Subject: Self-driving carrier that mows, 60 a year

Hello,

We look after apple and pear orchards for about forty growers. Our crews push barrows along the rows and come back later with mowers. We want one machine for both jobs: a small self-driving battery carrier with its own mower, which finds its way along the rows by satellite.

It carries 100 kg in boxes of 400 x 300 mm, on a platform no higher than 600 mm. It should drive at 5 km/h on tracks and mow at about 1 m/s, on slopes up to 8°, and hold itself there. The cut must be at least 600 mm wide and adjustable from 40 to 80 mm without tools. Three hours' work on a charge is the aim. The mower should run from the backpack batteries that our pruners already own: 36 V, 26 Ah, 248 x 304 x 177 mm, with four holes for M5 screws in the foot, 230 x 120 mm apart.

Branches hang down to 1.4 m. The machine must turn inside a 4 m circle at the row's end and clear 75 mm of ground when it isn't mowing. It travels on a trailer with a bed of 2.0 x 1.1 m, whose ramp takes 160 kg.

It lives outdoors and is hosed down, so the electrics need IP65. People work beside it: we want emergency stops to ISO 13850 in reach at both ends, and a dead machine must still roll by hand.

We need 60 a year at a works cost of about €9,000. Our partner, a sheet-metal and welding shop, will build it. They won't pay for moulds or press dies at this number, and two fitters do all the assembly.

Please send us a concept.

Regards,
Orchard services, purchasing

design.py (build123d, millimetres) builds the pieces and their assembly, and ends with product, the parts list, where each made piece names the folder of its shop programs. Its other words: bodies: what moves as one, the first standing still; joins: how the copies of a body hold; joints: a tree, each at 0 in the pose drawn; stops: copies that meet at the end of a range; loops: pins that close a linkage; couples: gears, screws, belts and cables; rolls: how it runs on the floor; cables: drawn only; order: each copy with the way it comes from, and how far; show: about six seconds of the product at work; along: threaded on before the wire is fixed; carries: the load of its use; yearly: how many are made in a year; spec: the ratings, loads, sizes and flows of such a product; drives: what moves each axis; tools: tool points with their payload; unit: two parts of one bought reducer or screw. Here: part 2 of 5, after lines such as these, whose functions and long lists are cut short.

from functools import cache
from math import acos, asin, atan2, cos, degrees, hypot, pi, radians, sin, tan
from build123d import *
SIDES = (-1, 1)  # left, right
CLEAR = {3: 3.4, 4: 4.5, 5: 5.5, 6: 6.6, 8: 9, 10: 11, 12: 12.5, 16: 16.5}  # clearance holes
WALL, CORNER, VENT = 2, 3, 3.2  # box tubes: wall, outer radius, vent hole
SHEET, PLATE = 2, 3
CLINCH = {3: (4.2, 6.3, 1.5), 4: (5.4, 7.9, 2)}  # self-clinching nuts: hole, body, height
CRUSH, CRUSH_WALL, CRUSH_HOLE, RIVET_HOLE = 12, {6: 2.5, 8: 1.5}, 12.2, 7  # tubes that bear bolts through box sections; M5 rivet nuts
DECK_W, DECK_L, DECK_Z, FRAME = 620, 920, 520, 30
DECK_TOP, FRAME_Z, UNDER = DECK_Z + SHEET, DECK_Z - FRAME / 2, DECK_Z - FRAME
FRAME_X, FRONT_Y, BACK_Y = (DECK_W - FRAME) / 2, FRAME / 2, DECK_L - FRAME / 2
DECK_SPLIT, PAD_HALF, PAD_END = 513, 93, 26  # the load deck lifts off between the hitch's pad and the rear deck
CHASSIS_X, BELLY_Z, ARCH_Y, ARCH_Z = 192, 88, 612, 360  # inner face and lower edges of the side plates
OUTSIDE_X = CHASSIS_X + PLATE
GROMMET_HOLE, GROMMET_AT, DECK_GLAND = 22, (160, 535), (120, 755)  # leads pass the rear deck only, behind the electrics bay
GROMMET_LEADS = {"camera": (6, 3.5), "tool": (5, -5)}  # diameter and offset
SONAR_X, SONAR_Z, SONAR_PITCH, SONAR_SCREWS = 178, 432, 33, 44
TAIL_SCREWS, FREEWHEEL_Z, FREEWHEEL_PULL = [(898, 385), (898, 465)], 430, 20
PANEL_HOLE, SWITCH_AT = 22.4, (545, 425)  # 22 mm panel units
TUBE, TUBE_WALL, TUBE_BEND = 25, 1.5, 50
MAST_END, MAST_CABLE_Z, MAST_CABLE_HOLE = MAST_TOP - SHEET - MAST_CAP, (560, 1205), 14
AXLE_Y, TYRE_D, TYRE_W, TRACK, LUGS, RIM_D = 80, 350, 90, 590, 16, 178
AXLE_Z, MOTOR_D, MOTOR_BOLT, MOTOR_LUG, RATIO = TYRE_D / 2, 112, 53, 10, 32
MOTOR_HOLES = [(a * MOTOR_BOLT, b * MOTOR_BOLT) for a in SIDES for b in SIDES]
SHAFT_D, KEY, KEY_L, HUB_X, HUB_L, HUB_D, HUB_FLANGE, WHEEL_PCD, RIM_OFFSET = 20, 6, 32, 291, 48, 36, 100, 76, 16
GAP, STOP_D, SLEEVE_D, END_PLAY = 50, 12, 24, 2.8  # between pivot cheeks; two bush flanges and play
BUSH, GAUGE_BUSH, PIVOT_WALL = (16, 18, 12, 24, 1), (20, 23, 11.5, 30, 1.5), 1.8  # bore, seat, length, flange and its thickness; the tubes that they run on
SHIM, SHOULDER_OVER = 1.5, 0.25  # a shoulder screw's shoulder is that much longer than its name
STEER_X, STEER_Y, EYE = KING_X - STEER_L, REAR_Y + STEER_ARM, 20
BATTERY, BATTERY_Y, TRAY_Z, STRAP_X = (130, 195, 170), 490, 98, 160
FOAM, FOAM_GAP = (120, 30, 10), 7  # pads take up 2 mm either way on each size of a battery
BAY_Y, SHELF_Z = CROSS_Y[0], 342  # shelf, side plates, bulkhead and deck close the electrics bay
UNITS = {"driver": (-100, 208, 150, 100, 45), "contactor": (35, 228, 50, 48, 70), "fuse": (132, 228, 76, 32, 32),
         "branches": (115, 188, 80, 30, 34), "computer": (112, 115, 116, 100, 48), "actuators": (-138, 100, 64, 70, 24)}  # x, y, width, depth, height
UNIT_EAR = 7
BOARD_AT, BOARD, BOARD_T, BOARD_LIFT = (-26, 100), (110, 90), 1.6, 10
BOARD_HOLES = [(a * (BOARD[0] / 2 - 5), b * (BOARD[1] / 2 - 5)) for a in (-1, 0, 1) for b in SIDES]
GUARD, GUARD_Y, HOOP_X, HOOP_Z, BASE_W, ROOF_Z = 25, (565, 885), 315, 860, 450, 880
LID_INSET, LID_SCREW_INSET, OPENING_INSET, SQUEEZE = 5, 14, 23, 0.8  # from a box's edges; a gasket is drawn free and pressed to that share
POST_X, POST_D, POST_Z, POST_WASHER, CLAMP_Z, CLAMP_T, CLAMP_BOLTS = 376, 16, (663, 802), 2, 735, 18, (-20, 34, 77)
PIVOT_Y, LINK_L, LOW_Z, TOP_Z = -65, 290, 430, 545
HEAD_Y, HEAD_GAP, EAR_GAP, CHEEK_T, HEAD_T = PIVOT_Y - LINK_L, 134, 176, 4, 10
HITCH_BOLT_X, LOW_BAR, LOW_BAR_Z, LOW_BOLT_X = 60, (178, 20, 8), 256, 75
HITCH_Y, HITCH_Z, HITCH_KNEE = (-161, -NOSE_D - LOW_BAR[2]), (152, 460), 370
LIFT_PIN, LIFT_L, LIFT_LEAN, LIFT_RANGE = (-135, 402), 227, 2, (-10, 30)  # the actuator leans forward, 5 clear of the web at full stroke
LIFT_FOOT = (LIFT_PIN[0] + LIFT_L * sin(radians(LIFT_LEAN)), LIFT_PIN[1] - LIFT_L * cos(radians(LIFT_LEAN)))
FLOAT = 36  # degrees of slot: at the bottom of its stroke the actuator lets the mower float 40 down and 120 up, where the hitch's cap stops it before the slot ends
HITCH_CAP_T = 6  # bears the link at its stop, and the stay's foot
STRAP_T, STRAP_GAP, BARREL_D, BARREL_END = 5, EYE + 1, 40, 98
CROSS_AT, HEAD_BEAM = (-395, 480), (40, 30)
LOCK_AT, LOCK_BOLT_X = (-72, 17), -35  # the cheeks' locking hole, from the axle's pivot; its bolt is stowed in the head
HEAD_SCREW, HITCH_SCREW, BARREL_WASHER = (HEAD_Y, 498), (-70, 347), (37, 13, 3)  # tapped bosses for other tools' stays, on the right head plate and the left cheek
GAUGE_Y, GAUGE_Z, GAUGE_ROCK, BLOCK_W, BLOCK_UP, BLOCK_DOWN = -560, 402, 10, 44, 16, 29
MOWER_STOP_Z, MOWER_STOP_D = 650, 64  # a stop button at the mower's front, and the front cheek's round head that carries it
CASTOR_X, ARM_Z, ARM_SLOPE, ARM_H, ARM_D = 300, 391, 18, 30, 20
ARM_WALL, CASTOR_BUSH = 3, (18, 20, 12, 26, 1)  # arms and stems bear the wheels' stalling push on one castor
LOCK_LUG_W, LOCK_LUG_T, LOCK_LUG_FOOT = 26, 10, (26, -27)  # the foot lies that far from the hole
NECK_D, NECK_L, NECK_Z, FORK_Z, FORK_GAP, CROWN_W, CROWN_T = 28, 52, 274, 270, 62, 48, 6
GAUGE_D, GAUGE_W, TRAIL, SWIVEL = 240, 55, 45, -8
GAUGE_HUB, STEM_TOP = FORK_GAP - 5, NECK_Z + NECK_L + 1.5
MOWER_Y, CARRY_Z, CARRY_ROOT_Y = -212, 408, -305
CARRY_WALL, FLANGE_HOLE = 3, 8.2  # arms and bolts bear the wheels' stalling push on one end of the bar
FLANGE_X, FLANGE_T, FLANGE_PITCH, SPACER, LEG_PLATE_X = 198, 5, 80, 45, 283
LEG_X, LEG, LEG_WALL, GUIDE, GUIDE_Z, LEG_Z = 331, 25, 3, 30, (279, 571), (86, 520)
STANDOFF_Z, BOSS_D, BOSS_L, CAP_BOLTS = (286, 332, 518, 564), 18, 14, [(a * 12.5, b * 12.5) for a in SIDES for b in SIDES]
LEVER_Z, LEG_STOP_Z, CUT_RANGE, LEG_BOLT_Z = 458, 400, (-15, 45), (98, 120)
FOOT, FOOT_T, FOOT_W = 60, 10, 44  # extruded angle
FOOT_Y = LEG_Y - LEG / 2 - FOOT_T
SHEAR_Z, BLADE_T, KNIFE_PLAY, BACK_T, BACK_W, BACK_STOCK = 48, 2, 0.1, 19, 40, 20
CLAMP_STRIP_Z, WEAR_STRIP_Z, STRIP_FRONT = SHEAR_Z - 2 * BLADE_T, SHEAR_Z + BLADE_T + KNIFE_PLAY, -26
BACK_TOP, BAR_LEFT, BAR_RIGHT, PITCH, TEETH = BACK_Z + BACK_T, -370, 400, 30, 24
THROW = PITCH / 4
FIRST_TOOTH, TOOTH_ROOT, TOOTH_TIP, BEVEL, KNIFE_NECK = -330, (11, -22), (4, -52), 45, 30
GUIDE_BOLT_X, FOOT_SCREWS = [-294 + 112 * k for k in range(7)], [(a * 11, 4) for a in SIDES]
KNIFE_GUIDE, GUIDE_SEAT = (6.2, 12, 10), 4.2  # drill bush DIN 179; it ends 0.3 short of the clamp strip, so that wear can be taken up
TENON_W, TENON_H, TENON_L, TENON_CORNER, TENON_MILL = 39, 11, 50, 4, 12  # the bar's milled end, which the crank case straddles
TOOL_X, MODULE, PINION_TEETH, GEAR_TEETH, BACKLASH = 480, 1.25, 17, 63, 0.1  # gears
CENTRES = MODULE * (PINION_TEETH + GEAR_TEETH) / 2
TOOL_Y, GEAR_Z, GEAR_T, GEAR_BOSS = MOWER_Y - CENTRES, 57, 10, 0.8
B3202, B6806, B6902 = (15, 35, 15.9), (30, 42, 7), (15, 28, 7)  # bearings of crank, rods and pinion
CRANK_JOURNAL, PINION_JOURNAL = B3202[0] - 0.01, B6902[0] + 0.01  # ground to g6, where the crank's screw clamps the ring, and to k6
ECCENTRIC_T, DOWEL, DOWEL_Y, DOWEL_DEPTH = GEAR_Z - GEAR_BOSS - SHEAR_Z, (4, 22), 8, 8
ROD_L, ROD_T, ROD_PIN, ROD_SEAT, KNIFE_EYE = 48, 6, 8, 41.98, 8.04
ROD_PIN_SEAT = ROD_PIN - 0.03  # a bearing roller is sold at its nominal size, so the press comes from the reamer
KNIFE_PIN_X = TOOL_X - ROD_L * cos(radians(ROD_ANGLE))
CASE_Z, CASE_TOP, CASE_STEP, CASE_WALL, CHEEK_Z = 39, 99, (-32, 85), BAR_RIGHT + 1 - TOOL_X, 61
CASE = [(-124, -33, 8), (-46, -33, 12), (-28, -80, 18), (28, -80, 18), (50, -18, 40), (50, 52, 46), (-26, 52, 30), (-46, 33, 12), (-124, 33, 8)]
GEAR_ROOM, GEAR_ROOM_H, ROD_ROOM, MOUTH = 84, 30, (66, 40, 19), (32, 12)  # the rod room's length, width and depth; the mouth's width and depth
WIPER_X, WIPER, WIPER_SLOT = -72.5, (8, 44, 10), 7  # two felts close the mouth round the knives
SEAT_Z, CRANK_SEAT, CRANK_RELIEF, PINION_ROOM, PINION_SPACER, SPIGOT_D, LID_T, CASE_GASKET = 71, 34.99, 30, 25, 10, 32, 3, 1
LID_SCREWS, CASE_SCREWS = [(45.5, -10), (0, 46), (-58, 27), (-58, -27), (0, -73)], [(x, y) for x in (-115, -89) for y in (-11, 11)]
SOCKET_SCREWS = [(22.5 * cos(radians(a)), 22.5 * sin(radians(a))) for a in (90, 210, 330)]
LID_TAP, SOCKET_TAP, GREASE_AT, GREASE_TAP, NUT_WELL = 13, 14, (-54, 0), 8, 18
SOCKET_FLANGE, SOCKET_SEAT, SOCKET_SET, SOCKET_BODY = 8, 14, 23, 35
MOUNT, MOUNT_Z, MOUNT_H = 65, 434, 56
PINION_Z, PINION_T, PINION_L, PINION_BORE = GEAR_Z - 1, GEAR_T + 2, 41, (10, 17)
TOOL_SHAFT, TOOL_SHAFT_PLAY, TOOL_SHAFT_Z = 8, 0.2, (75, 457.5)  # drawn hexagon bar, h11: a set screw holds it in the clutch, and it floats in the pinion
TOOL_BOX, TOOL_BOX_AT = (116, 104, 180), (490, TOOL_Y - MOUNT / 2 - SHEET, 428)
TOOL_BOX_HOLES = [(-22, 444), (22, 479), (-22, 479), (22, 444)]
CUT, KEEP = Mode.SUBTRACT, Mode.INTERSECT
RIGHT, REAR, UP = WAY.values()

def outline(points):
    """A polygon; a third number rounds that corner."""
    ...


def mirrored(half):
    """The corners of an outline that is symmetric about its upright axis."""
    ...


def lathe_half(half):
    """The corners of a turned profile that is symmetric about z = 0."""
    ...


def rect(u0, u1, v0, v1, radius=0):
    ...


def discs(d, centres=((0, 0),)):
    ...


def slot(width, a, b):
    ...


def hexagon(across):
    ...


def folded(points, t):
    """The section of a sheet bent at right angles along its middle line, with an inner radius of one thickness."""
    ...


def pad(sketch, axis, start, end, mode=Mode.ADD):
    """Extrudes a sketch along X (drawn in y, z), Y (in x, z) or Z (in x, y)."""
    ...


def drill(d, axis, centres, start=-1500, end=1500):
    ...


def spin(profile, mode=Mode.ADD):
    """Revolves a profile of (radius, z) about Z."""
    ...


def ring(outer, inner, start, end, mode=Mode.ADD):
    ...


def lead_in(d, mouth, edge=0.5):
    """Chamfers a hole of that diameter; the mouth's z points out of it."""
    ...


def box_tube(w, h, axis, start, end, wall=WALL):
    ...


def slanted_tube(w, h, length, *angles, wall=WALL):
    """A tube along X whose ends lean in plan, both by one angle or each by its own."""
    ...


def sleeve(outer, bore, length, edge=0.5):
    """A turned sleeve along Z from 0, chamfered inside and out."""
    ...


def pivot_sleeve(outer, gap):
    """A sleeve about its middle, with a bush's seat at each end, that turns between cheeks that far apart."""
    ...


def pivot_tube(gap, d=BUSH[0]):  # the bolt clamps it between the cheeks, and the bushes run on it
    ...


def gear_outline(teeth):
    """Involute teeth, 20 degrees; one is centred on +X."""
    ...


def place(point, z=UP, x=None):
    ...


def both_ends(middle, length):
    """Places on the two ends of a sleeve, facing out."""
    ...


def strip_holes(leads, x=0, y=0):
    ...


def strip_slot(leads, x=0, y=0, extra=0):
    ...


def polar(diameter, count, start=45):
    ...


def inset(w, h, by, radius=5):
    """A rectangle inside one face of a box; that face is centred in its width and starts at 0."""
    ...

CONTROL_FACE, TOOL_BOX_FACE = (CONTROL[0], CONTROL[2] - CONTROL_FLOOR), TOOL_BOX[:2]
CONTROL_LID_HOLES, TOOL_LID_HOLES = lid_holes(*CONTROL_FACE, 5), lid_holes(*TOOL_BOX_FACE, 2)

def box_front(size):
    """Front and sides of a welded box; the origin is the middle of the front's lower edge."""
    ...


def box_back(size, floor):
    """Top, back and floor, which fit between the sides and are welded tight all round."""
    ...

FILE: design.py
def clamp_half(hole):
    """Half of the split clamp that holds the camera post on the hoop; the halves stand 1 mm apart."""
    first, last = CLAMP_BOLTS[0] - 8, CLAMP_BOLTS[2] + 8
    with BuildPart() as part:
        pad(outline([(first, 0.5), (last, 0.5), (last, CLAMP_T, 3), (first, CLAMP_T, 3)]), "Z", -12, 12)
        drill(TUBE, "Z", [(0, 0)])
        drill(POST_D, "Z", [(POST_X - HOOP_X, 0)])
        drill(hole, "Y", [(x, 0) for x in CLAMP_BOLTS])
    return part.part


def make_post_clamp():
    return clamp_half(6)


def make_clamp_cap():
    return clamp_half(CLEAR[6])


def make_camera_post():
    length, r = POST_Z[1] - POST_WASHER - POST_Z[0], POST_D / 2
    with BuildPart() as part:
        spin([(0, -length), (r - 1, -length), (r, 1 - length), (r, 0), (5, 0), (5, 13), (4, 14), (0, 14)])
    return part.part


# ---------------------------------------------------------------- hitch, links and head


def make_hitch_cheek():
    (front, back), (low, top) = HITCH_Y, HITCH_Z
    with BuildPart() as part:
        pad(outline([(front, low), (back, low, 20), (back, top), (PIVOT_Y - 22, top), (front + 40, HITCH_KNEE), (front, HITCH_KNEE)]), "X", -PLATE / 2, PLATE / 2)
        drill(12.2, "X", [(PIVOT_Y, LOW_Z)])
        drill(10.2, "X", [LIFT_FOOT])
    return part.part


def make_hitch_web():
    with BuildPart() as part:
        pad(rect(-GAP / 2, GAP / 2, HITCH_Z[0], HITCH_KNEE), "Y", 0, PLATE)
    return part.part


def make_hitch_bar():
    w, h, t = LOW_BAR
    with BuildPart() as part:
        pad(rect(-w / 2, w / 2, -h / 2, h / 2, 3), "Y", -t, 0)
        drill(CLEAR[8], "Y", mirrored([(LOW_BOLT_X, 0)]))
    return part.part


def make_hitch_cap():  # its front edge stops the link before the cutter bar meets the web
    with BuildPart() as part:
        pad(rect(-GAP / 2 - PLATE, GAP / 2 + PLATE, -24, 20, 2), "Z", 0, HITCH_CAP_T)
        drill(CLEAR[6], "Z", [(0, 0)])
    return part.part


def make_hitch_stay():
    with BuildPart() as part:
        box_tube(GUARD, GUARD, "Z", 0, DECK_TOP - HITCH_Z[1] - HITCH_CAP_T)
    return part.part


def make_hitch_top():
    side, up = (EAR_GAP + CHEEK_T) / 2, TOP_Z - DECK_TOP
    with BuildPart() as part:
        pad(folded(mirrored([(side, up + 15), (side, CHEEK_T / 2)]), CHEEK_T), "Y", PIVOT_Y - 22, PAD_END)
        pad(outline([(PIVOT_Y - 22, -1), (PAD_END, -1), (PAD_END, up), (PIVOT_Y + 25, up + 15), (PIVOT_Y - 22, up + 15, 12)]), "X", -EAR_GAP, EAR_GAP, KEEP)
        drill(12.2, "X", [(PIVOT_Y, up)])
        drill(CLEAR[8], "Z", mirrored([(HITCH_BOLT_X, FRONT_Y)]))
    return part.part


def make_actuator_spacer():
    return sleeve(16, 10.2, (GAP - EYE) / 2 - 0.2, 0.3)


def make_link_strap():
    y, z = LIFT_PIN[0] - PIVOT_Y, LIFT_PIN[1] - LOW_Z
    with BuildPart() as part:
        pad(outline([(18, -18, 17), (18, 18, 17), (-LINK_L, 14), (-LINK_L, -14), (-112, -18, 20), (-78, -58, 60), (-33, -86, 14), (-14, -18, 10)]), "X", -STRAP_T / 2, STRAP_T / 2)
        drill(SLEEVE_D + 0.2, "X", [(0, 0)])
        drill(BARREL_D, "X", [(-LINK_L, 0)])
        with BuildSketch(mode=Mode.PRIVATE) as float_slot:  # an arc about the link's pivot, so that the actuator stands still while the mower floats
            SlotArc(Edge.make_circle(hypot(y, z), start_angle=(start := degrees(atan2(z, y)) + 0.1), end_angle=start + FLOAT), 10.4)
        pad(float_slot.sketch, "X", -STRAP_T, STRAP_T, CUT)
    return part.part


def make_link_web():  # joins the straps into one beam against side loads
    with BuildPart() as part:
        pad(rect(-STRAP_GAP / 2, STRAP_GAP / 2, BARREL_D / 2 + 2 - LINK_L, -SLEEVE_D / 2 - 2), "Z", -PLATE / 2, PLATE / 2)
    return part.part


def make_link_barrel():
    return pivot_sleeve(BARREL_D, HEAD_GAP)


def make_front_sleeve():
    return pivot_sleeve(SLEEVE_D, HEAD_GAP)


def make_rear_sleeve():
    return pivot_sleeve(SLEEVE_D, EAR_GAP)


def make_head_pivot_tube():
    return pivot_tube(HEAD_GAP)


def make_hitch_pivot_tube():
    return pivot_tube(EAR_GAP)


def make_top_link():
    front, rear = HEAD_GAP / 2 - 8, EAR_GAP / 2 - 8
    with BuildPart() as part:
        pad(outline(mirrored([(front, SLEEVE_D / 2 - LINK_L), (front, 50 - LINK_L), (rear, -SLEEVE_D / 2)])), "Z", -PLATE / 2, PLATE / 2)
    return part.part


def make_head_plate():
    up, (y, z) = TOP_Z - LOW_Z, (CROSS_AT[0] - HEAD_Y, CROSS_AT[1] - LOW_Z)
    back, low = CARRY_ROOT_Y - HEAD_Y + 26, CARRY_Z - LOW_Z - 21
    with BuildPart() as part:
        pad(outline([(17, up + 17, 14), (-14, up + 17, 14), (y - 21, z + 22, 10), (y - 21, z - 22, 10), (-22, low, 15), (back, low, 5), (back, low + 54, 8), (17, 50, 15)]), "X", -HEAD_T / 2, HEAD_T / 2)
        drill(12.2, "X", [(0, 0), (0, up)])
        drill(CLEAR[8], "X", [(HEAD_SCREW[0] - HEAD_Y, HEAD_SCREW[1] - LOW_Z)])
        drill(CLEAR[8], "X", [(CARRY_ROOT_Y - HEAD_Y, CARRY_Z - LOW_Z)])  # vents the carrier arm
    return part.part


def make_head_boss():
    return sleeve(BARREL_D + 4, 12.5, BARREL_END - HEAD_GAP / 2 - HEAD_T, 1)


def make_head_cross():
    with BuildPart() as part:
        box_tube(FRAME, FRAME, "X", -HEAD_GAP / 2, HEAD_GAP / 2)
        drill(VENT, "Z", [(0, 0)], -FRAME, 0)
        drill(CRUSH_HOLE, "Z", [(LOCK_BOLT_X, 0)])
    return part.part


def make_head_beam():
    with BuildPart() as part:
        box_tube(*HEAD_BEAM, "Y", GAUGE_Y - GAP / 2 - CROSS_AT[0], -FRAME / 2)
        drill(VENT, "Z", [(0, -60)], -FRAME, 0)
    return part.part


def cheek(top):
    with BuildPart() as part:
        pad(outline([(24, top), (-24, top), (-24, 31, 8), (-84, 31, 12), (-96, 10, 8), (-30, -30, 30), (27, -30, 26)]), "Y", -STRAP_T / 2, STRAP_T / 2)
        drill(16.2, "Y", [(0, 0)])
        drill(8.5, "Y", [LOCK_AT])
    return part.part


def make_front_cheek():
    """Rises above the head beam to carry a stop button."""
    up = MOWER_STOP_Z - GAUGE_Z
    with BuildPart() as part:
        add(cheek(up))
        pad(discs(MOWER_STOP_D, [(0, up)]), "Y", -STRAP_T / 2, STRAP_T / 2)
        drill(PANEL_HOLE, "Y", [(0, up)])
    return part.part


def make_rear_cheek():
    return cheek(CROSS_AT[1] - HEAD_BEAM[1] / 2 - GAUGE_Z)


CARRY_ROOT_X = HEAD_GAP / 2 + HEAD_T
CARRY_RUN = (FLANGE_X - FLANGE_T - CARRY_ROOT_X, MOWER_Y - CARRY_ROOT_Y)
CARRY_SWEEP, CARRY_L = degrees(atan2(CARRY_RUN[1], CARRY_RUN[0])), hypot(*CARRY_RUN)


def make_carrier_arm():
    with BuildPart() as part:
        slanted_tube(FRAME, FRAME, CARRY_L, CARRY_SWEEP, wall=CARRY_WALL)
    return part.part


def flange():
    half = FLANGE_PITCH / 2
    with BuildPart() as part:
        pad(outline(mirrored([(14, -half - 16, 12), (28, -24, 10), (28, 24, 10), (14, half + 16, 12)])), "X", -FLANGE_T / 2, FLANGE_T / 2)
        drill(FLANGE_HOLE, "X", [(0, -half), (0, half)])
        drill(CLEAR[8], "X", [(0, 0)])
    return part.part


def make_arm_flange():
    return flange()


def make_spacer_flange():
    return flange()


SPACER_CAP = 10


def make_spacer_tube():
    with BuildPart() as part:
        box_tube(SPACER, SPACER, "X", 0, LEG_PLATE_X - SPACER_CAP - FLANGE_X - FLANGE_T)
    return part.part


def make_spacer_cap():
    with BuildPart() as part:
        pad(rect(-SPACER / 2, SPACER / 2, -SPACER / 2, SPACER / 2, CORNER), "X", -SPACER_CAP / 2, SPACER_CAP / 2)
        drill(8, "X", CAP_BOLTS)
    return part.part


def make_leg_plate():
    with BuildPart() as part:
        pad(rect(-24, 24, STANDOFF_Z[0] - 20 - CARRY_Z, STANDOFF_Z[-1] + 14 - CARRY_Z, 10), "X", -FLANGE_T / 2, FLANGE_T / 2)
        drill(CLEAR[8], "X", CAP_BOLTS + [(0, z - CARRY_Z) for z in STANDOFF_Z])
    return part.part


def make_standoff():
    return sleeve(BOSS_D - 2, 8, LEG_X - GUIDE / 2 - LEG_PLATE_X - FLANGE_T)


def make_screw_boss():
    return sleeve(BOSS_D, 8, BOSS_L)


def make_leg_guide():
    with BuildPart() as part:
        box_tube(GUIDE, GUIDE, "Z", GUIDE_Z[0] - CARRY_Z, GUIDE_Z[1] - CARRY_Z)
        drill(CLEAR[8], "Y", [(0, LEVER_Z - CARRY_Z)], -GUIDE, 0)
        drill(CLEAR[8], "Y", [(0, LEG_STOP_Z - CARRY_Z)], 0, GUIDE)
    return part.part


LEG_SLOT = (8.4, LEG_STOP_Z - CUT_RANGE[1] + 0.2 - LEG_Z[0], LEG_STOP_Z - CUT_RANGE[0] - 0.2 - LEG_Z[0])  # width and centres


def make_leg():
    with BuildPart() as part:
        box_tube(LEG, LEG, "Z", 0, LEG_Z[1] - LEG_Z[0], LEG_WALL)
        drill(CRUSH_HOLE, "Y", [(0, z - LEG_Z[0]) for z in LEG_BOLT_Z])
        pad(slot(LEG_SLOT[0], (0, LEG_SLOT[1]), (0, LEG_SLOT[2])), "Y", 0, LEG, CUT)  # ends the height range
    return part.part


def make_leg_foot():
    with BuildPart() as part:
        pad(outline([(0, 0), (FOOT, 0), (FOOT, FOOT_T), (FOOT_T, FOOT_T), (FOOT_T, FOOT), (0, FOOT)]), "X", -FOOT_W / 2, FOOT_W / 2)
        drill(CLEAR[8], "Y", [(0, z - BACK_TOP) for z in LEG_BOLT_Z])
        drill(CLEAR[6], "Z", [(x, MOWER_Y + y - FOOT_Y) for x, y in FOOT_SCREWS])
    return part.part


# ---------------------------------------------------------------- gauge axle


BLOCK_L = GAP - END_PLAY - 2 * (GAUGE_BUSH[4] - BUSH[4])


def make_pivot_block():
    with BuildPart() as part:
        pad(rect(-BLOCK_W / 2, BLOCK_W / 2, -BLOCK_DOWN, BLOCK_UP), "Y", -BLOCK_L / 2, BLOCK_L / 2)
        drill(GAUGE_BUSH[1], "Y", [(0, 0)])
        for mouth in both_ends(place((0, 0, 0), REAR), BLOCK_L):
            lead_in(GAUGE_BUSH[1], mouth)
    return part.part


def make_gauge_pivot_tube():
    return pivot_tube(GAP, GAUGE_BUSH[0])


ARM_L = (CASTOR_X - BLOCK_W / 2) / cos(radians(ARM_SLOPE))  # to the castor's axis
ARM_CUT = ARM_L - 8 / cos(radians(ARM_SLOPE))


def make_gauge_arm():
    with BuildPart() as part:
        slanted_tube(ARM_H, ARM_D, ARM_CUT, ARM_SLOPE, wall=ARM_WALL)
        with Locations(Plane((ARM_L, 0, 0), z_dir=(sin(radians(ARM_SLOPE)), cos(radians(ARM_SLOPE)), 0))):
            Cylinder(NECK_D / 2, 3 * ARM_H, mode=CUT)  # coped to the castor neck
        drill(VENT, "Y", [(40, 0)], 0, ARM_H)
    return part.part


def make_lock_lug():  # on the back of the left arm; the lock bolt passes it and the cheeks' ears, and holds the axle level
    with BuildPart() as part:
        pad(slot(LOCK_LUG_W, (0, 0), LOCK_LUG_FOOT), "Y", 0, LOCK_LUG_T)
        drill(CLEAR[8], "Y", [(0, 0)])
    return part.part


NIPPLE_Z = 34


def make_castor_neck():
    with BuildPart() as part:
        add(sleeve(NECK_D, CASTOR_BUSH[1], NECK_L))
        drill(6, "X", [(0, NIPPLE_Z)], 0, NECK_D)
    return part.part


def make_fork_crown():
    with BuildPart() as part:
        pad(rect(-FORK_GAP / 2, FORK_GAP / 2, -CROWN_W / 2, CROWN_W / 2), "Z", -CROWN_T, 0)
        drill(16.2, "Z", [(0, 0)])
    return part.part


def make_fork_leg():
    half, axle = CROWN_W / 2, GAUGE_D / 2 - FORK_Z
    with BuildPart() as part:
        pad(outline([(-half, 0), (half, 0), (half, -26), (TRAIL + 20, axle - 18, 12), (TRAIL - 14, axle - 18, 16), (-half, -26)]), "X", -CHEEK_T / 2, CHEEK_T / 2)
        drill(12.2, "X", [(TRAIL, axle)])
    return part.part


def make_castor_stem():
    collar, top, r = NECK_Z - 1 - FORK_Z, STEM_TOP - FORK_Z, CASTOR_BUSH[0] / 2 - 0.02
    with BuildPart() as part:
        spin([(0, -CROWN_T - 2), (7.5, -CROWN_T - 2), (8, -CROWN_T - 1.5), (8, 0), (13, 0), (13, collar), (r, collar), (r, top - 0.5), (r - 0.5, top), (4, top), (4, top - 20), (0, top - 20)])
    return part.part


def make_gauge_wheel_spacer():
    return sleeve(16, 12.2, GAUGE_HUB - 20, 0.3)


# ---------------------------------------------------------------- cutter bar and its drive


def knife_flanks(lower):
    """The cutting edges; at mid-stroke the lower teeth stand between the upper ones."""
    (root, y0), (tip, y1) = TOOTH_ROOT, TOOTH_TIP
    teeth = [FIRST_TOOTH + PITCH * (k - lower / 2) for k in range(TEETH)]
    return [edge for x in teeth for edge in (((x - root, y0), (x - tip, y1)), ((x + tip, y1), (x + root, y0)))]


def knife_blank(lower, eye=KNIFE_EYE):
    left, neck, end, half = FIRST_TOOTH - PITCH, FIRST_TOOTH + PITCH * (TEETH - 0.5), KNIFE_PIN_X + 11, KNIFE_NECK / 2
    with BuildPart() as part:
        pad(outline([(left, TOOTH_ROOT[1]), *[p for edge in knife_flanks(lower) for p in edge], (neck, TOOTH_ROOT[1]), (neck + 7, -half), (end, -half, 10), (end, half, 10), (left, half)]), "Z", 0, BLADE_T)
        for x in GUIDE_BOLT_X:
            pad(slot(KNIFE_GUIDE[1] + 0.25, (x - THROW - 2, 0), (x + THROW + 2, 0)), "Z", 0, BLADE_T, CUT)
        drill(eye, "Z", [(KNIFE_PIN_X, 0)])
    return part.part


def knife(lower):
    """The ground edges of the two knives meet in the plane between them."""
    rise = tan(radians(BEVEL)) * (-1 if lower else 1)
    with BuildPart() as part:
        add(knife_blank(lower))
        for a, b in knife_flanks(lower):
            edge = Vector(*b) - Vector(*a)
            start = Vector(*a, BLADE_T * lower) - edge.normalized() * 2 * (a[1] < b[1])  # runs out past the tip
            with BuildSketch(Plane(start, x_dir=Vector(-edge.Y, edge.X), z_dir=edge)):
                Polygon((-1, -rise), (BLADE_T + 1, (BLADE_T + 1) * rise), (-1, (BLADE_T + 1) * rise), align=None)
            extrude(amount=edge.length + 2, dir=edge, mode=CUT)
    return part.part


def make_upper_knife():
    return knife(False)


def make_lower_knife():
    return knife(True)


def knife_strip(hole):
    with BuildPart() as part:
        pad(rect(BAR_LEFT, BAR_RIGHT, STRIP_FRONT, BACK_W / 2, 3), "Z", 0, BLADE_T)
        drill(hole, "Z", [(x, 0) for x in GUIDE_BOLT_X])
    return part.part


def make_wear_strip():
    return knife_strip(KNIFE_GUIDE[1] + 0.3)


def make_clamp_strip():
    """Holds the knives together. Each bolt is run in until they bind, backed off 0.1 and locked by its nut."""
    return knife_strip(CLEAR[6])


BAR_HOLES_M6 = [(x, 0) for x in GUIDE_BOLT_X] + [(s * LEG_X + x, y) for s in SIDES for x, y in FOOT_SCREWS] + [(TOOL_X + x, y) for x, y in CASE_SCREWS]


def make_back_bar():
    side, corner = TENON_W / 2, BAR_RIGHT - TENON_CORNER
    with BuildPart() as part:
        pad(rect(-BACK_W / 2, BACK_W / 2, 0, BACK_T), "X", BAR_LEFT, BAR_RIGHT)
        for s in SIDES:
            pad(slot(TENON_MILL, *[(x, s * (side + TENON_MILL / 2)) for x in (BAR_RIGHT - TENON_L, BAR_RIGHT)]), "Z", BACK_T - TENON_H, BACK_T, CUT)
            pad(outline([(corner, s * side), (BAR_RIGHT, s * (side - TENON_CORNER)), (BAR_RIGHT, s * side)]), "Z", BACK_T - TENON_H, BACK_T, CUT)
        drill(6, "Z", BAR_HOLES_M6)
        drill(KNIFE_GUIDE[1], "Z", [(x, 0) for x in GUIDE_BOLT_X], 0, GUIDE_SEAT)
    return part.part


def case_rooms(start, gear_end, rod_end):
    drill(GEAR_ROOM, "Z", [(0, 0)], start, gear_end)
    pad(rect(-ROD_ROOM[0], 0, -ROD_ROOM[1] / 2, ROD_ROOM[1] / 2, 8), "Z", start, rod_end, CUT)


def make_crank_case():
    height, step, left = CASE_TOP - CASE_Z, CASE_STEP[1] - CASE_Z, CASE[0][0] - 10
    with BuildPart() as part:
        pad(outline(CASE), "Z", 0, height)
        pad(rect(left, CASE_STEP[0], -100, 100), "Z", step, height, CUT)
        pad(rect(left, CASE_WALL, -100, 100), "Z", 0, CHEEK_Z - CASE_Z, CUT)
        pad(rect(left, CASE_WALL, -TENON_W / 2 - 0.05, TENON_W / 2 + 0.05, 5), "Z", 0, BACK_TOP - CASE_Z, CUT)
        case_rooms(0, GEAR_ROOM_H, ROD_ROOM[2])
        pad(rect(CASE_WALL, 0, -MOUTH[0] / 2, MOUTH[0] / 2), "Z", 0, MOUTH[1], CUT)
        pad(slot(WIPER_SLOT, *[(WIPER_X, s * WIPER[1] / 2) for s in SIDES]), "Z", 0, 2 * (SHEAR_Z - CASE_Z), CUT)
        for y, relief, seat in ((0, CRANK_RELIEF, CRANK_SEAT), (-CENTRES, PINION_ROOM, B6902[1])):  # 35 M7 and 28 H7; the bearings go in from above
            drill(relief, "Z", [(0, y)])
            drill(seat, "Z", [(0, y)], SEAT_Z - CASE_Z, height)
            lead_in(seat, Pos(0, y, height))
        drill(CLEAR[6], "Z", CASE_SCREWS)
        drill(NUT_WELL, "Z", [(GUIDE_BOLT_X[-1] - TOOL_X, 0)])
        drill(4, "Z", LID_SCREWS, 0, LID_TAP)
        drill(5, "Z", [(x, y - CENTRES) for x, y in SOCKET_SCREWS], height - SOCKET_TAP, height)
        drill(5, "Z", [GREASE_AT])
        drill(6, "Z", [GREASE_AT], step - GREASE_TAP, step)
    return part.part


def case_foot(t):
    pad(outline([(max(x, CASE_WALL), y, radius if x > CASE_WALL else 1) for x, y, radius in CASE]), "Z", -t, 0)
    drill(CLEAR[4], "Z", LID_SCREWS)


def make_case_gasket():
    with BuildPart() as part:
        case_foot(CASE_GASKET)
        case_rooms(-CASE_GASKET, 0, 0)
    return part.part


def make_case_lid():
    with BuildPart() as part:
        case_foot(LID_T)
    return part.part


def make_knife_wiper():  # drawn free
    t, w, h = WIPER
    with BuildPart() as part:
        pad(outline(mirrored([(KNIFE_NECK / 2 - 0.4, BLADE_T - 0.4), (KNIFE_NECK / 2 - 0.4, 0), (w / 2, 0), (w / 2, h)])), "X", -t / 2, t / 2)
    return part.part


def gear_blank(journal=CRANK_JOURNAL):
    tip, seat, r, bore = MODULE * (GEAR_TEETH + 2) / 2, SEAT_Z - GEAR_Z, journal / 2, CLEAR[6] / 2
    top = seat + B3202[2] - 0.4
    return [(bore, -GEAR_BOSS), (11, -GEAR_BOSS), (11, 0), (tip, 0), (tip, GEAR_T), (11, GEAR_T), (10, GEAR_T + 1), (10, seat), (r, seat), (r, top - 0.5), (r - 0.5, top), (bore, top)]


def make_crank_gear():
    with BuildPart() as part:
        spin(gear_blank())
        pad(rect(-GAP, GAP, -GAP, GAP), "Z", 0, GEAR_T, CUT)
        pad(gear_outline(GEAR_TEETH), "Z", 0, GEAR_T)
        drill(CLEAR[6], "Z", [(0, 0)])
        drill(DOWEL[0], "Z", [(0, s * DOWEL_Y) for s in SIDES], -GEAR_BOSS, DOWEL_DEPTH + 2)
    return part.part


def eccentric(hole, dowel_depth):
    """Carries a rod's bearing on a seat 30 k5. Two dowels drive the pair, and one screw draws them against the gear."""
    r, flange = B6806[0] / 2 + 0.005, ECCENTRIC_T - B6806[2]
    with BuildPart() as part:
        spin([(0, 0), (r + 1.5, 0), (r + 1.5, flange), (r, flange), (r, ECCENTRIC_T - 0.5), (r - 0.5, ECCENTRIC_T), (0, ECCENTRIC_T)])
        drill(hole, "Z", [(-THROW, 0)])
        drill(DOWEL[0], "Z", [(-THROW, s * DOWEL_Y) for s in SIDES], 0, dowel_depth)
    return part.part


def make_upper_eccentric():
    return eccentric(CLEAR[6], ECCENTRIC_T)


def make_lower_eccentric():  # its blind holes keep the dowels in
    return eccentric(6, ECCENTRIC_T - 2.2)


def rod_blank(seat):
    with BuildPart() as part:
        pad(discs(B6806[1] + 10), "Z", 0, ROD_T)
        pad(slot(ROD_PIN + 10, (-ROD_L, 0), (0, 0)), "Z", 0, ROD_T)
        fillet([e for e in part.edges().filter_by(Axis.Z) if -ROD_L + 1 < e.center().X < 0], 10)
        drill(seat, "Z", [(0, 0)])
        drill(ROD_PIN_SEAT, "Z", [(-ROD_L, 0)])
    return part.part


def make_knife_rod():
    return rod_blank(ROD_SEAT)


def pinion_blank(journal=PINION_JOURNAL):
    tip, seat, r, bore = MODULE * (PINION_TEETH + 2) / 2, SEAT_Z - PINION_Z, journal / 2, TOOL_SHAFT / 2
    return [(bore, 0), (tip, 0), (tip, PINION_T), (8.8, PINION_T), (8.8, seat), (r, seat), (r, PINION_L - 0.5), (r - 0.5, PINION_L), (bore + 1, PINION_L), (bore, PINION_L - 1)]


def make_pinion():
    bore, depth = PINION_BORE
    with BuildPart() as part:
        spin(pinion_blank())
        pad(rect(-GAP, GAP, -GAP, GAP), "Z", 0, PINION_T, CUT)
        pad(gear_outline(PINION_TEETH), "Z", 0, PINION_T)
        spin([(0, 0), (bore / 2, 0), (bore / 2, depth - 0.6), (bore / 2 - 1, depth), (0, depth)], CUT)
        pad(hexagon(TOOL_SHAFT + TOOL_SHAFT_PLAY), "Z", 0, PINION_L, CUT)
    return part.part


def make_pinion_spacer():
    return sleeve(19, 15.2, PINION_SPACER, 0.3)


def shaft_blank():
    r, end = TOOL_SHAFT / 2 + 1, (TOOL_SHAFT_Z[1] - TOOL_SHAFT_Z[0]) / 2
    return lathe_half([(0, end), (r - 1.5, end), (r, end - 1.5)])


def make_tool_shaft():
    with BuildPart() as part:
        spin(shaft_blank())
        pad(hexagon(TOOL_SHAFT), "Z", -TOOL_SHAFT_Z[1], TOOL_SHAFT_Z[1], KEEP)
    return part.part


def tube_socket(length, spigot_d, spigot_l):
    """The tool tube is bonded into it, and its flange goes on with sealant."""
    spigot, body, bore = spigot_d / 2 - 0.02, SOCKET_BODY / 2, TUBE / 2 + 0.05
    with BuildPart() as part:
        spin([(11.5, -spigot_l), (spigot - 0.5, -spigot_l), (spigot, 0.5 - spigot_l), (spigot, 0), (28, 0), (28, SOCKET_FLANGE), (body, SOCKET_FLANGE), (body, 30), (15, 33), (15, length - 0.5), (14.5, length),
              (bore + 0.5, length), (bore, length - 0.5), (bore, SOCKET_SEAT), (11, SOCKET_SEAT), (11, 0.5 - spigot_l)])
        drill(CLEAR[5], "Z", SOCKET_SCREWS)
        drill(5, "X", [(0, SOCKET_SET)])
    return part.part

def make_lower_socket():  # its spigot keeps the pinion's bearings in their seat
    return tube_socket(99, B6902[1], CASE_TOP - SEAT_Z - 2 * B6902[2] - PINION_SPACER - 0.1)


def make_upper_socket():
    return tube_socket(54, SPIGOT_D, 3)


def make_tool_tube():
    with BuildPart() as part:
        ring(TUBE, TUBE - 2 * WALL, 0, MOUNT_Z - CASE_TOP - 2 * SOCKET_SEAT)
    return part.part


def make_motor_mount():
    with BuildPart() as part:
        pad(rect(-MOUNT / 2, MOUNT / 2, -MOUNT / 2, MOUNT / 2), "Z", 0, MOUNT_H)
        drill(SPIGOT_D, "Z", [(0, 0)])
        for mouth in both_ends(Pos(0, 0, MOUNT_H / 2), MOUNT_H):
            lead_in(SPIGOT_D, mouth)
        drill(CLEAR[5], "Z", SOCKET_SCREWS)
        drill(6, "Y", [(x, z - MOUNT_Z) for x, z in TOOL_BOX_HOLES], -MOUNT, 13 - MOUNT / 2)
    return part.part


def make_tool_box():
    """A hood over the sealed motor; it is open below for cooling air."""
    with BuildPart() as part:
        box_front(TOOL_BOX)
        drill(CLEAR[6], "Y", [(TOOL_X + x - TOOL_BOX_AT[0], z - TOOL_BOX_AT[2]) for x, z in TOOL_BOX_HOLES], 0, SHEET)
    return part.part


def make_tool_box_back():
    with BuildPart() as part:
        box_back(TOOL_BOX, floor=False)
        pad(inset(*TOOL_BOX_FACE, OPENING_INSET), "Z", 0, TOOL_BOX[2], CUT)  # reaches the motor's plug
        drill(CLINCH[4][0], "Z", TOOL_LID_HOLES)
    return part.part


def make_tool_box_lid():
    with BuildPart() as part:
        pad(inset(*TOOL_BOX_FACE, LID_INSET), "Z", 0, SHEET)
        drill(CLEAR[4], "Z", TOOL_LID_HOLES)
    return part.part


def make_control_board():
    with BuildPart() as part:
        pad(rect(-BOARD[0] / 2, BOARD[0] / 2, -BOARD[1] / 2, BOARD[1] / 2), "Z", 0, BOARD_T)
        drill(3.2, "Z", BOARD_HOLES)
    return part.part


# ---------------------------------------------------------------- standard parts

HEX = {6: (10, 4, 5.2), 8: (13, 5.3, 6.8), 10: (16, 6.4, 8.4), 12: (18, 7.5, 10.8), 16: (24, 10, 14.8)}  # across flats, head, nut
BUTTON = {3: (5.7, 1.65, 2), 4: (7.6, 2.2, 2.5), 5: (9.5, 2.75, 3), 6: (10.5, 3.3, 4)}  # head, its height, key
SOCKET = {3: (5.5, 3, 2.5), 4: (7, 4, 3), 5: (8.5, 5, 4), 6: (10, 6, 5)}
THREAD = {3: 0.5, 4: 0.7, 5: 0.8, 6: 1, 8: 1.25, 10: 1.5, 12: 1.75, 16: 2, 22: 1.5}


def hex_body(across, low, high):
    pad(hexagon(across), "Z", low, high)
    spin([(across / 2, high), (across, high), (across, high - across / 4)], CUT)


@cache
def screw(kind, d, length):
    with BuildPart() as part:
        if kind in ("ISO4017", "ISO4014"):
            hex_body(HEX[d][0], 0, HEX[d][1])
        elif kind == "ISO7379":  # a 10 mm shoulder of that length over the thread
            pad(discs(16), "Z", 0, 7)
            pad(discs(9.96), "Z", -length - SHOULDER_OVER, 0)
            pad(hexagon(5), "Z", 3, 7, CUT)
            length += SHOULDER_OVER + 13
        elif kind != "ISO4026":
            head, high, key = (BUTTON if kind == "ISO7380" else SOCKET)[d]
            crown = [(head / 2, 0.2 * high), (0.4 * head, 0.65 * high), (0.23 * head, high)] if kind == "ISO7380" else [(head / 2, high - 0.3), (head / 2 - 0.3, high)]
            spin([(0, 0), (head / 2, 0), *crown, (0, high)])
            pad(hexagon(key), "Z", 0.4 * high, high, CUT)
        spin([(0, 0), (0, -length), (d / 2 - 0.5, -length), (d / 2, 0.5 - length), (d / 2, 0)])
        if kind == "ISO4026":
            pad(hexagon(d / 2), "Z", -2, 0, CUT)
    return part.part


@cache
def lock_nut(d):
    across, _, high = HEX[d]
    with BuildPart() as part:
        hex_body(across, 0, high)
        spin([(0, high), (0.47 * across, high), (0.4 * across, high + 0.3 * d), (0, high + 0.3 * d)])
        drill(d, "Z", [(0, 0)])
    return part.part


def plain_nut(d, across, high):
    with BuildPart() as part:
        hex_body(across, 0, high)
        drill(d, "Z", [(0, 0)])
    return part.part


@cache
def washer(outer, bore, t):
    with BuildPart() as part:
        ring(outer, bore, 0, t)
    return part.part


@cache
def bush(bore, seat, length, flange_d, t):
    """Free, it is 0.06 larger than its H7 seat."""
    inner, outer = bore / 2 + 0.03, seat / 2 + 0.03
    with BuildPart() as part:
        spin([(inner, t - 0.4), (inner + 0.4, t), (flange_d / 2, t), (flange_d / 2, 0), (outer, 0), (outer, t + 0.6 - length), (outer - 0.3, t - length), (inner + 0.3, t - length), (inner, t + 0.3 - length)])
    return part.part


def clinch_nut(d):
    hole, body, high = CLINCH[d]
    with BuildPart() as part:
        spin([(d / 2, -0.9), (hole / 2, -0.9), (hole / 2, 0), (body / 2, 0), (body / 2, high), (d / 2, high)])
    return part.part


def raceway(bore, outer, width, play=0):
    r, mid = bore / 2 + 0.16 * (outer - bore) + play, width / 2
    return [(r, mid - 0.25 * width + play), (r - 1, mid - 0.12 * width + play), (r - 1, mid + 0.12 * width - play), (r, mid + 0.25 * width - play)]


def inner_ring(bore, outer, width):
    race = raceway(bore, outer, width)
    with BuildPart() as part:
        spin([(bore / 2, 0), (race[0][0], 0), *race, (race[0][0], width), (bore / 2, width)])
    return part.part


def outer_ring(bore, outer, width):
    """With its balls and seals, which lie 0.3 below the faces."""
    race = raceway(bore, outer, width, 0.04)
    a, b, c = race[0][0], outer / 2 - 0.13 * (outer - bore), outer / 2
    with BuildPart() as part:
        spin([(a, 0.3), (b, 0.3), (b, 0), (c, 0), (c, width), (b, width), (b, width - 0.3), (a, width - 0.3), *race[::-1]])
    return part.part


B6201, B6202, B6204 = (12, 32, 10), (15, 35, 11), (20, 47, 14)


def pin(d, length, over=0.012):  # a dowel is m6
    r = (d + over) / 2
    with BuildPart() as part:
        spin([(0, 0), (d / 2 - 0.2, 0), (r, 0.3), (r, length - 0.3), (d / 2 - 0.2, length), (0, length)])
    return part.part


def make_knife_guide():
    bore, outer, length = KNIFE_GUIDE
    return sleeve(outer + 0.02, bore, length, 0.3)


def make_end_cap():
    r = B3202[1] / 2 + 0.1
    with BuildPart() as part:
        spin([(0, 0), (r, 0), (r, -7), (r - 0.5, -8), (r - 2, -8), (r - 2, -1.5), (0, -1.5)])
    return part.part


def make_battery_pad():  # drawn free
    with BuildPart() as part:
        pad(rect(-FOAM[0] / 2, FOAM[0] / 2, -FOAM[1] / 2, FOAM[1] / 2), "Z", 0, FOAM[2])
    return part.part


def make_key():
    with BuildPart() as part:
        pad(slot(KEY + 0.02, (0, (KEY - KEY_L) / 2), (0, (KEY_L - KEY) / 2)), "X", SHAFT_D / 2 - 3.5, SHAFT_D / 2 + 2.5)
    return part.part


def make_board_post():
    with BuildPart() as part:
        pad(hexagon(5.5), "Z", 0, BOARD_LIFT)
        pad(discs(3), "Z", -6, 0)
        drill(3, "Z", [(0, 0)], 3, BOARD_LIFT)
    return part.part


def make_grommet():
    r = GROMMET_HOLE / 2
    with BuildPart() as part:
        spin([(0, -2), (r + 1.5, -2), (r + 1.5, 0), (r, 0), (r, SHEET), (r + 3, SHEET), (r + 3, SHEET + 2.5, 1.5), (0, SHEET + 2.5)])
        for d, x in GROMMET_LEADS.values():
            drill(d, "Z", [(x, 0)])
    return part.part


def make_mast_grommet():
    r = MAST_CABLE_HOLE / 2
    with BuildPart() as part:
        spin([(r - 1.5, -WALL - 1), (r + 1, -WALL - 1), (r + 1, -WALL), (r, -WALL), (r, 0), (r + 2, 0), (r + 2, 1), (r - 1.5, 1)])
    return part.part


def grommet_strip(leads):
    with BuildPart() as part:
        for extra, low, high in ((3, -SHEET - 2, -SHEET), (0, -SHEET, 0), (6, 0, 2)):
            pad(strip_slot(leads, extra=extra), "Z", low, high)
        for d, at in zip(leads.values(), strip_holes(leads)):
            drill(d, "Z", [at])
    return part.part


def make_rivet_nut():  # as set
    r = RIVET_HOLE / 2 + 0.02
    with BuildPart() as part:
        spin([(2.8, 0), (r, 0), (r, -9.4), (r - 0.4, -9.8), (2.5, -9.8), (2.5, -4.3), (2.8, -4.3)])
    return part.part


def make_bay_seal():  # drawn free: the walls of the bay squeeze it by 30%
    with BuildPart() as part:
        for grow, mode in ((1.8, Mode.ADD), (-4.2, CUT)):
            pad(rect(-CHASSIS_X - grow, CHASSIS_X + grow, FRAME - grow, BAY_Y - FRAME / 2 + grow), "Z", -10, 0, mode)
    return part.part


def make_sonar_patch():  # closes the bay behind a sonar
    with BuildPart() as part:
        pad(rect(-13, 13, -36, 36, 3), "Z", 0, 3)
        drill(4, "Z", [(0, 0)])
    return part.part


def make_output_seal():
    """DIN 3760 A 25 x 40 x 7, its lip drawn free."""
    with BuildPart() as part:
        spin([(20.1, 7), (20.1, 0), (18, 0), (18, 5), (14.6, 5), (14.6, 0.4), (13.6, 0.4), (11.7, 2), (14, 7)])
    return part.part


def make_grease_nipple():
    with BuildPart() as part:
        pad(hexagon(7), "Z", 0, 3)
        spin([(0, -4), (3, -4), (3, 0), (2, 3), (2, 6), (3.2, 7.5), (2, 10.5), (0, 10.5)])
    return part.part


def make_thumb_screw():
    with BuildPart() as part:
        spin([(0, -12), (3, -12), (3, 0), (6, 0), (6, 5), (11, 5), (11, 11, 1), (0, 11)])
    return part.part


def make_clamp_lever():
    with BuildPart() as part:
        spin([(0, -20), (4, -20), (4, 0), (8, 0), (8, 7), (11, 7), (10, 32, 2), (0, 32)])
        with BuildSketch(Plane.YZ.offset(6)):
            with Locations((0, 23)):
                RectangleRounded(17, 15, 4)
        with BuildSketch(Plane.YZ.offset(98)):
            with Locations((0, 48)):
                RectangleRounded(14, 9, 4)
        loft()
    return part.part


def make_lever_button():
    with BuildPart() as part:
        spin([(0, 32), (7, 32), (7, 36, 1.5), (0, 36)])
    return part.part


# ---------------------------------------------------------------- wheelchair gearmotor, inside

HUB_AT, KEY_AT = HUB_X - OUTSIDE_X, HUB_X - OUTSIDE_X + HUB_L / 2
OUTPUT_BEARINGS, ARMATURE_BEARINGS = (18, 70), (-40, -146)  # the case's nose reaches into the rim, and the wheel stands 23 beyond the outer bearing
OUTPUT_END, RELEASE_Y, RELEASE_Z = OUTPUT_BEARINGS[1] + B6204[2], 80, -164


def make_gear_case():
    with BuildPart() as part:
        spin([(16, -40), (MOTOR_D / 2, -40, 2), (MOTOR_D / 2, 0), (65, 0), (65, MOTOR_LUG), (62, MOTOR_LUG), (60, 40, 8), (34, 47, 3), (31, OUTPUT_END + 8, 2), (20, OUTPUT_END + 8), (20, OUTPUT_END),
              (23.5, OUTPUT_END), (23.5, 14), (46, 14), (46, -30), (16, -30)])
        for x, y in MOTOR_HOLES:
            pad(slot(22, (0.8 * x, 0.8 * y), (x, y)), "Z", 0, MOTOR_LUG)
        drill(CLEAR[8], "Z", MOTOR_HOLES)
    return part.part


def make_output_shaft():
    """With the planet carrier of the last stage."""
    end, r = HUB_AT + HUB_L - 1, SHAFT_D / 2 - 0.01
    with BuildPart() as part:
        spin([(0, -4), (7.5, -4), (7.5, -27), (44, -27), (44, 12), (12.5, 12), (12.5, 18), (10, 18), (10, OUTPUT_END), (12.5, OUTPUT_END), (12.5, HUB_AT), (r, HUB_AT), (r, end), (6, end), (6, end + 21), (0, end + 21)])
        pad(slot(KEY, (0, KEY_AT + (KEY - KEY_L) / 2), (0, KEY_AT + (KEY_L - KEY) / 2)), "X", SHAFT_D / 2 - 3.5, SHAFT_D, CUT)
    return part.part


def make_armature():
    """With sun gear, commutator, brake disc and the encoder's magnet."""
    with BuildPart() as part:
        spin([(0, -6), (7, -6), (7, -29), (6, -29), (6, -46), (35, -46), (40, -54), (40, -100), (35, -108), (15, -108), (15, -132), (6, -132), (6, -149), (34, -149), (34, -153), (5, -153), (5, -178), (0, -178)])
    return part.part


def make_magnet_tube():
    with BuildPart() as part:
        ring(110, 81.5, -110, -40)
        drill(5.5, "Z", polar(102, 4))  # tie bolts
    return part.part


def make_end_bell():
    with BuildPart() as part:
        spin([(35, -110), (54, -110, 2), (54, -146, 2), (16, -146), (16, -136), (35, -136)])
        pad(discs(5, polar(102, 4)), "Z", -111, -40)  # tie bolts
        pad(rect(-7, 7, 50, RELEASE_Y + 7, 5), "Z", -136, -128)  # holds the sheath of the release cable
        drill(5, "Z", [(0, RELEASE_Y)])
        for s in SIDES:
            pad(rect(-5, 5, -126, -116), "X", s * 15.3, s * 40)  # brush
            drill(18, "X", [(0, -123)], s * 51, s * 60)  # brush cap
    return part.part


def make_brake():  # the travel of its lever is left out
    with BuildPart() as part:
        ring(84, 14, -174, -153.3)
        pad(discs(7, polar(77, 3, 30)), "Z", -154, -146)
        pad(discs(5, [(0, RELEASE_Z)]), "Y", 40, RELEASE_Y - 4)  # release lever
        with Locations((0, RELEASE_Y, RELEASE_Z)):
            Sphere(7)
    return part.part


def make_brake_cover():
    with BuildPart() as part:
        spin([(50, -146), (52, -146), (52, -186, 4), (0, -186), (0, -184), (50, -184, 2)])
        drill(9, "Y", [(0, RELEASE_Z)], 0, 60)
    return part.part


def make_lever_boot():
    with BuildPart() as part:
        spin([(2.3, 48), (6, 48), (6, 49.6), (4.7, 49.6), (4.7, 52), (7, 52), (7, 54), (4, 64), (2.3, 64)])
    return part.part


def make_encoder():
    with BuildPart() as part:
        pad(discs(40), "Z", -184, -182)
        pad(rect(-3, 3, -3, 3), "Z", -182, -180)
    return part.part


# ---------------------------------------------------------------- wheels


def make_drive_tyre():
    r, w = TYRE_D / 2, TYRE_W / 2
    with BuildPart() as part:
        with BuildSketch(Plane.YZ.offset(r - 34)):
            with Locations((0, 21)):
                Rectangle(17, 62, rotation=32)
        lug = extrude(amount=36, mode=Mode.PRIVATE)
        for k in range(LUGS):
            add(lug.rotate(Axis.Z, 360 * k / LUGS))
            add(mirror(lug, Plane.XY, mode=Mode.PRIVATE).rotate(Axis.Z, 360 * (k + 0.5) / LUGS))
        spin(lathe_half([(100, w), (r - 9, w), (r - 3, w - 8), (r, 14)]), KEEP)
        spin(lathe_half([(RIM_D / 2, 33), (99, 33), (124, w, 20), (r - 13, w - 3, 18)]))
    return part.part


def make_drive_rim():
    r, pilot, disc = RIM_D / 2, HUB_D / 2 + 0.1, RIM_OFFSET
    with BuildPart() as part:
        spin([(pilot, disc), (r - 2, disc), (r - 2, -35), (r + 8, -35), (r + 8, -33), (r, -33), (r, 33), (r + 8, 33), (r + 8, 35), (r - 2, 35), (r - 2, disc + 3), (pilot, disc + 3)])
        drill(CLEAR[8], "Z", polar(WHEEL_PCD, 4))
    return part.part


def smooth_tyre(d, w, rim, ribs):
    with BuildPart() as part:
        spin(lathe_half([(rim / 2, 0.36 * w), (rim / 2 + 7, 0.36 * w), ((d + rim) / 4 - 5, w / 2, 20), (d / 2, w / 2 - 1, 0.3 * w)]))
        for z in ribs:
            ring(d + 2, d - 6, z - 1.5, z + 1.5, CUT)
    return part.part


def disc_rim(rim, w, hub, bearing):
    seat, deep = bearing[1] - 0.04, bearing[2]
    with BuildPart() as part:
        spin(lathe_half([(seat / 2 - 4, hub / 2 - deep), (seat / 2, hub / 2 - deep), (seat / 2, hub / 2), (seat / 2 + 6, hub / 2), (seat / 2 + 8, 12), (rim / 2 - 8, 4), (rim / 2 - 4, 0.36 * w + 3), (rim / 2 + 6, 0.36 * w + 3), (rim / 2 + 6, 0.36 * w), (rim / 2, 0.36 * w)]))
    return part.part


# ---------------------------------------------------------------- actuators: rear pin along Y at the origin, rod toward +Z


def actuator_eye(start):
    pad(rect(-EYE / 2, EYE / 2, 0, start), "Y", -EYE / 2, EYE / 2)
    pad(discs(EYE), "Y", -EYE / 2, EYE / 2)
    drill(10.1, "Y", [(0, 0)])


def actuator_housing(closed, stroke):
    with BuildPart() as part:
        actuator_eye(15)
        pad(slot(44, (-38, 0), (0, 0)), "Z", 14, 44)
        pad(discs(33), "Z", 44, closed - 45)
        drill(27, "Z", [(0, 0)], 50, 60 + stroke)
        drill(EYE + 0.2, "Z", [(0, 0)], 50, closed)
    return part.part


def make_actuator_motor():
    with BuildPart() as part:
        pad(discs(36, [(-38, 0)]), "Z", 44, 104)
        fillet(part.edges().group_by(Axis.Z)[-1], 3)
    return part.part


def actuator_rod(closed):
    with BuildPart() as part:
        actuator_eye(-15)
        pad(discs(EYE - 0.1), "Z", 60 - closed, -14)
        pad(discs(26.8), "Z", 50 - closed, 60 - closed)  # screw nut
    return part.part


STEER_CLOSED, STEER_STROKE = 210, 100
LIFT_CLOSED, LIFT_STROKE = LIFT_L + LIFT_RANGE[0], LIFT_RANGE[1] - LIFT_RANGE[0]

# ---------------------------------------------------------------- bought electrics

POLE_X, POLE_Y = 42, 76


def make_battery():
    w, d, h = BATTERY
    with BuildPart() as part:
        pad(rect(-w / 2, w / 2, -d / 2, d / 2, 5), "Z", 0, h)
        fillet(part.edges().group_by(Axis.Z)[0] + part.edges().group_by(Axis.Z)[-1], 2.5)
        pad(discs(16, mirrored([(POLE_X, -POLE_Y)])), "Z", h, h + 10)
    return part.part


def make_pole_cover():
    with BuildPart() as part:
        spin([(7.8, 0), (11, 0), (11, 13, 2), (3.5, 13), (3.5, 10), (7.8, 10)])
    return part.part


def shelf_unit(name, fins=0):
    _, _, w, d, h = UNITS[name]
    with BuildPart() as part:
        pad(rect(-w / 2, w / 2, -d / 2, d / 2, 4), "Z", 0, h)
        pad(rect(-w / 2 - 2 * UNIT_EAR, w / 2 + 2 * UNIT_EAR, -12, 12, 4), "Z", 0, SHEET)
        drill(CLEAR[4], "Z", mirrored([(w / 2 + UNIT_EAR, 0)]))
        for k in range(fins):
            x = (k - (fins - 1) / 2) * 10
            pad(rect(x - 3, x + 3, 18 - d / 2, d / 2 - 18), "Z", h - 10, h, CUT)
    return part.part


def panel_unit(head):
    """A 22 mm panel device: its head's profile over the threaded barrel."""
    spin([(0, -42), (9.5, -42), (9.5, -14), (11, -14), (11, 0), *head])


def make_stop_button():
    with BuildPart() as part:
        panel_unit([(15, 0), (15, 10), (9, 10), (9, 18), (20, 20), (20, 30, 6), (0, 33)])
    return part.part


def make_freewheel_barrel():
    with BuildPart() as part:
        panel_unit([(15, 0), (15, 6, 2), (0, 6)])
        drill(8.1, "Z", [(0, 0)], -20, 6)
        drill(14, "Z", [(0, 0)], -36, FREEWHEEL_PULL - 30)
    return part.part


def make_freewheel_handle():  # pulled, it opens both brakes and the stop loop, and its ratchet holds it out
    with BuildPart() as part:
        spin([(0, -36), (6.9, -36), (6.9, -30), (4, -30), (4, 28), (0, 28)])
        pad(slot(16, (-30, 0), (30, 0)), "Z", 24, 38)
        fillet(part.edges().group_by(Axis.Z)[-1], 4)
    return part.part


def make_isolator():
    with BuildPart() as part:
        panel_unit([(24, 0), (24, 16, 4), (0, 16)])
        pad(rect(-22, 22, -5, 5, 3), "Z", 16, 32)
    return part.part


def make_charge_socket():
    with BuildPart() as part:
        panel_unit([(16, 0), (16, 4), (13, 4), (13, 14, 2), (0, 14)])
    return part.part


def make_sonar():
    with BuildPart() as part:
        pad(slot(24, (0, -SONAR_PITCH / 2), (0, SONAR_PITCH / 2)), "Z", 0, 8)
        drill(3, "Z", [(0, s * SONAR_SCREWS / 2) for s in SIDES], 0, 7)
    return part.part


def make_sonar_eye():
    with BuildPart() as part:
        ring(20, 13, 0, 2)
    return part.part
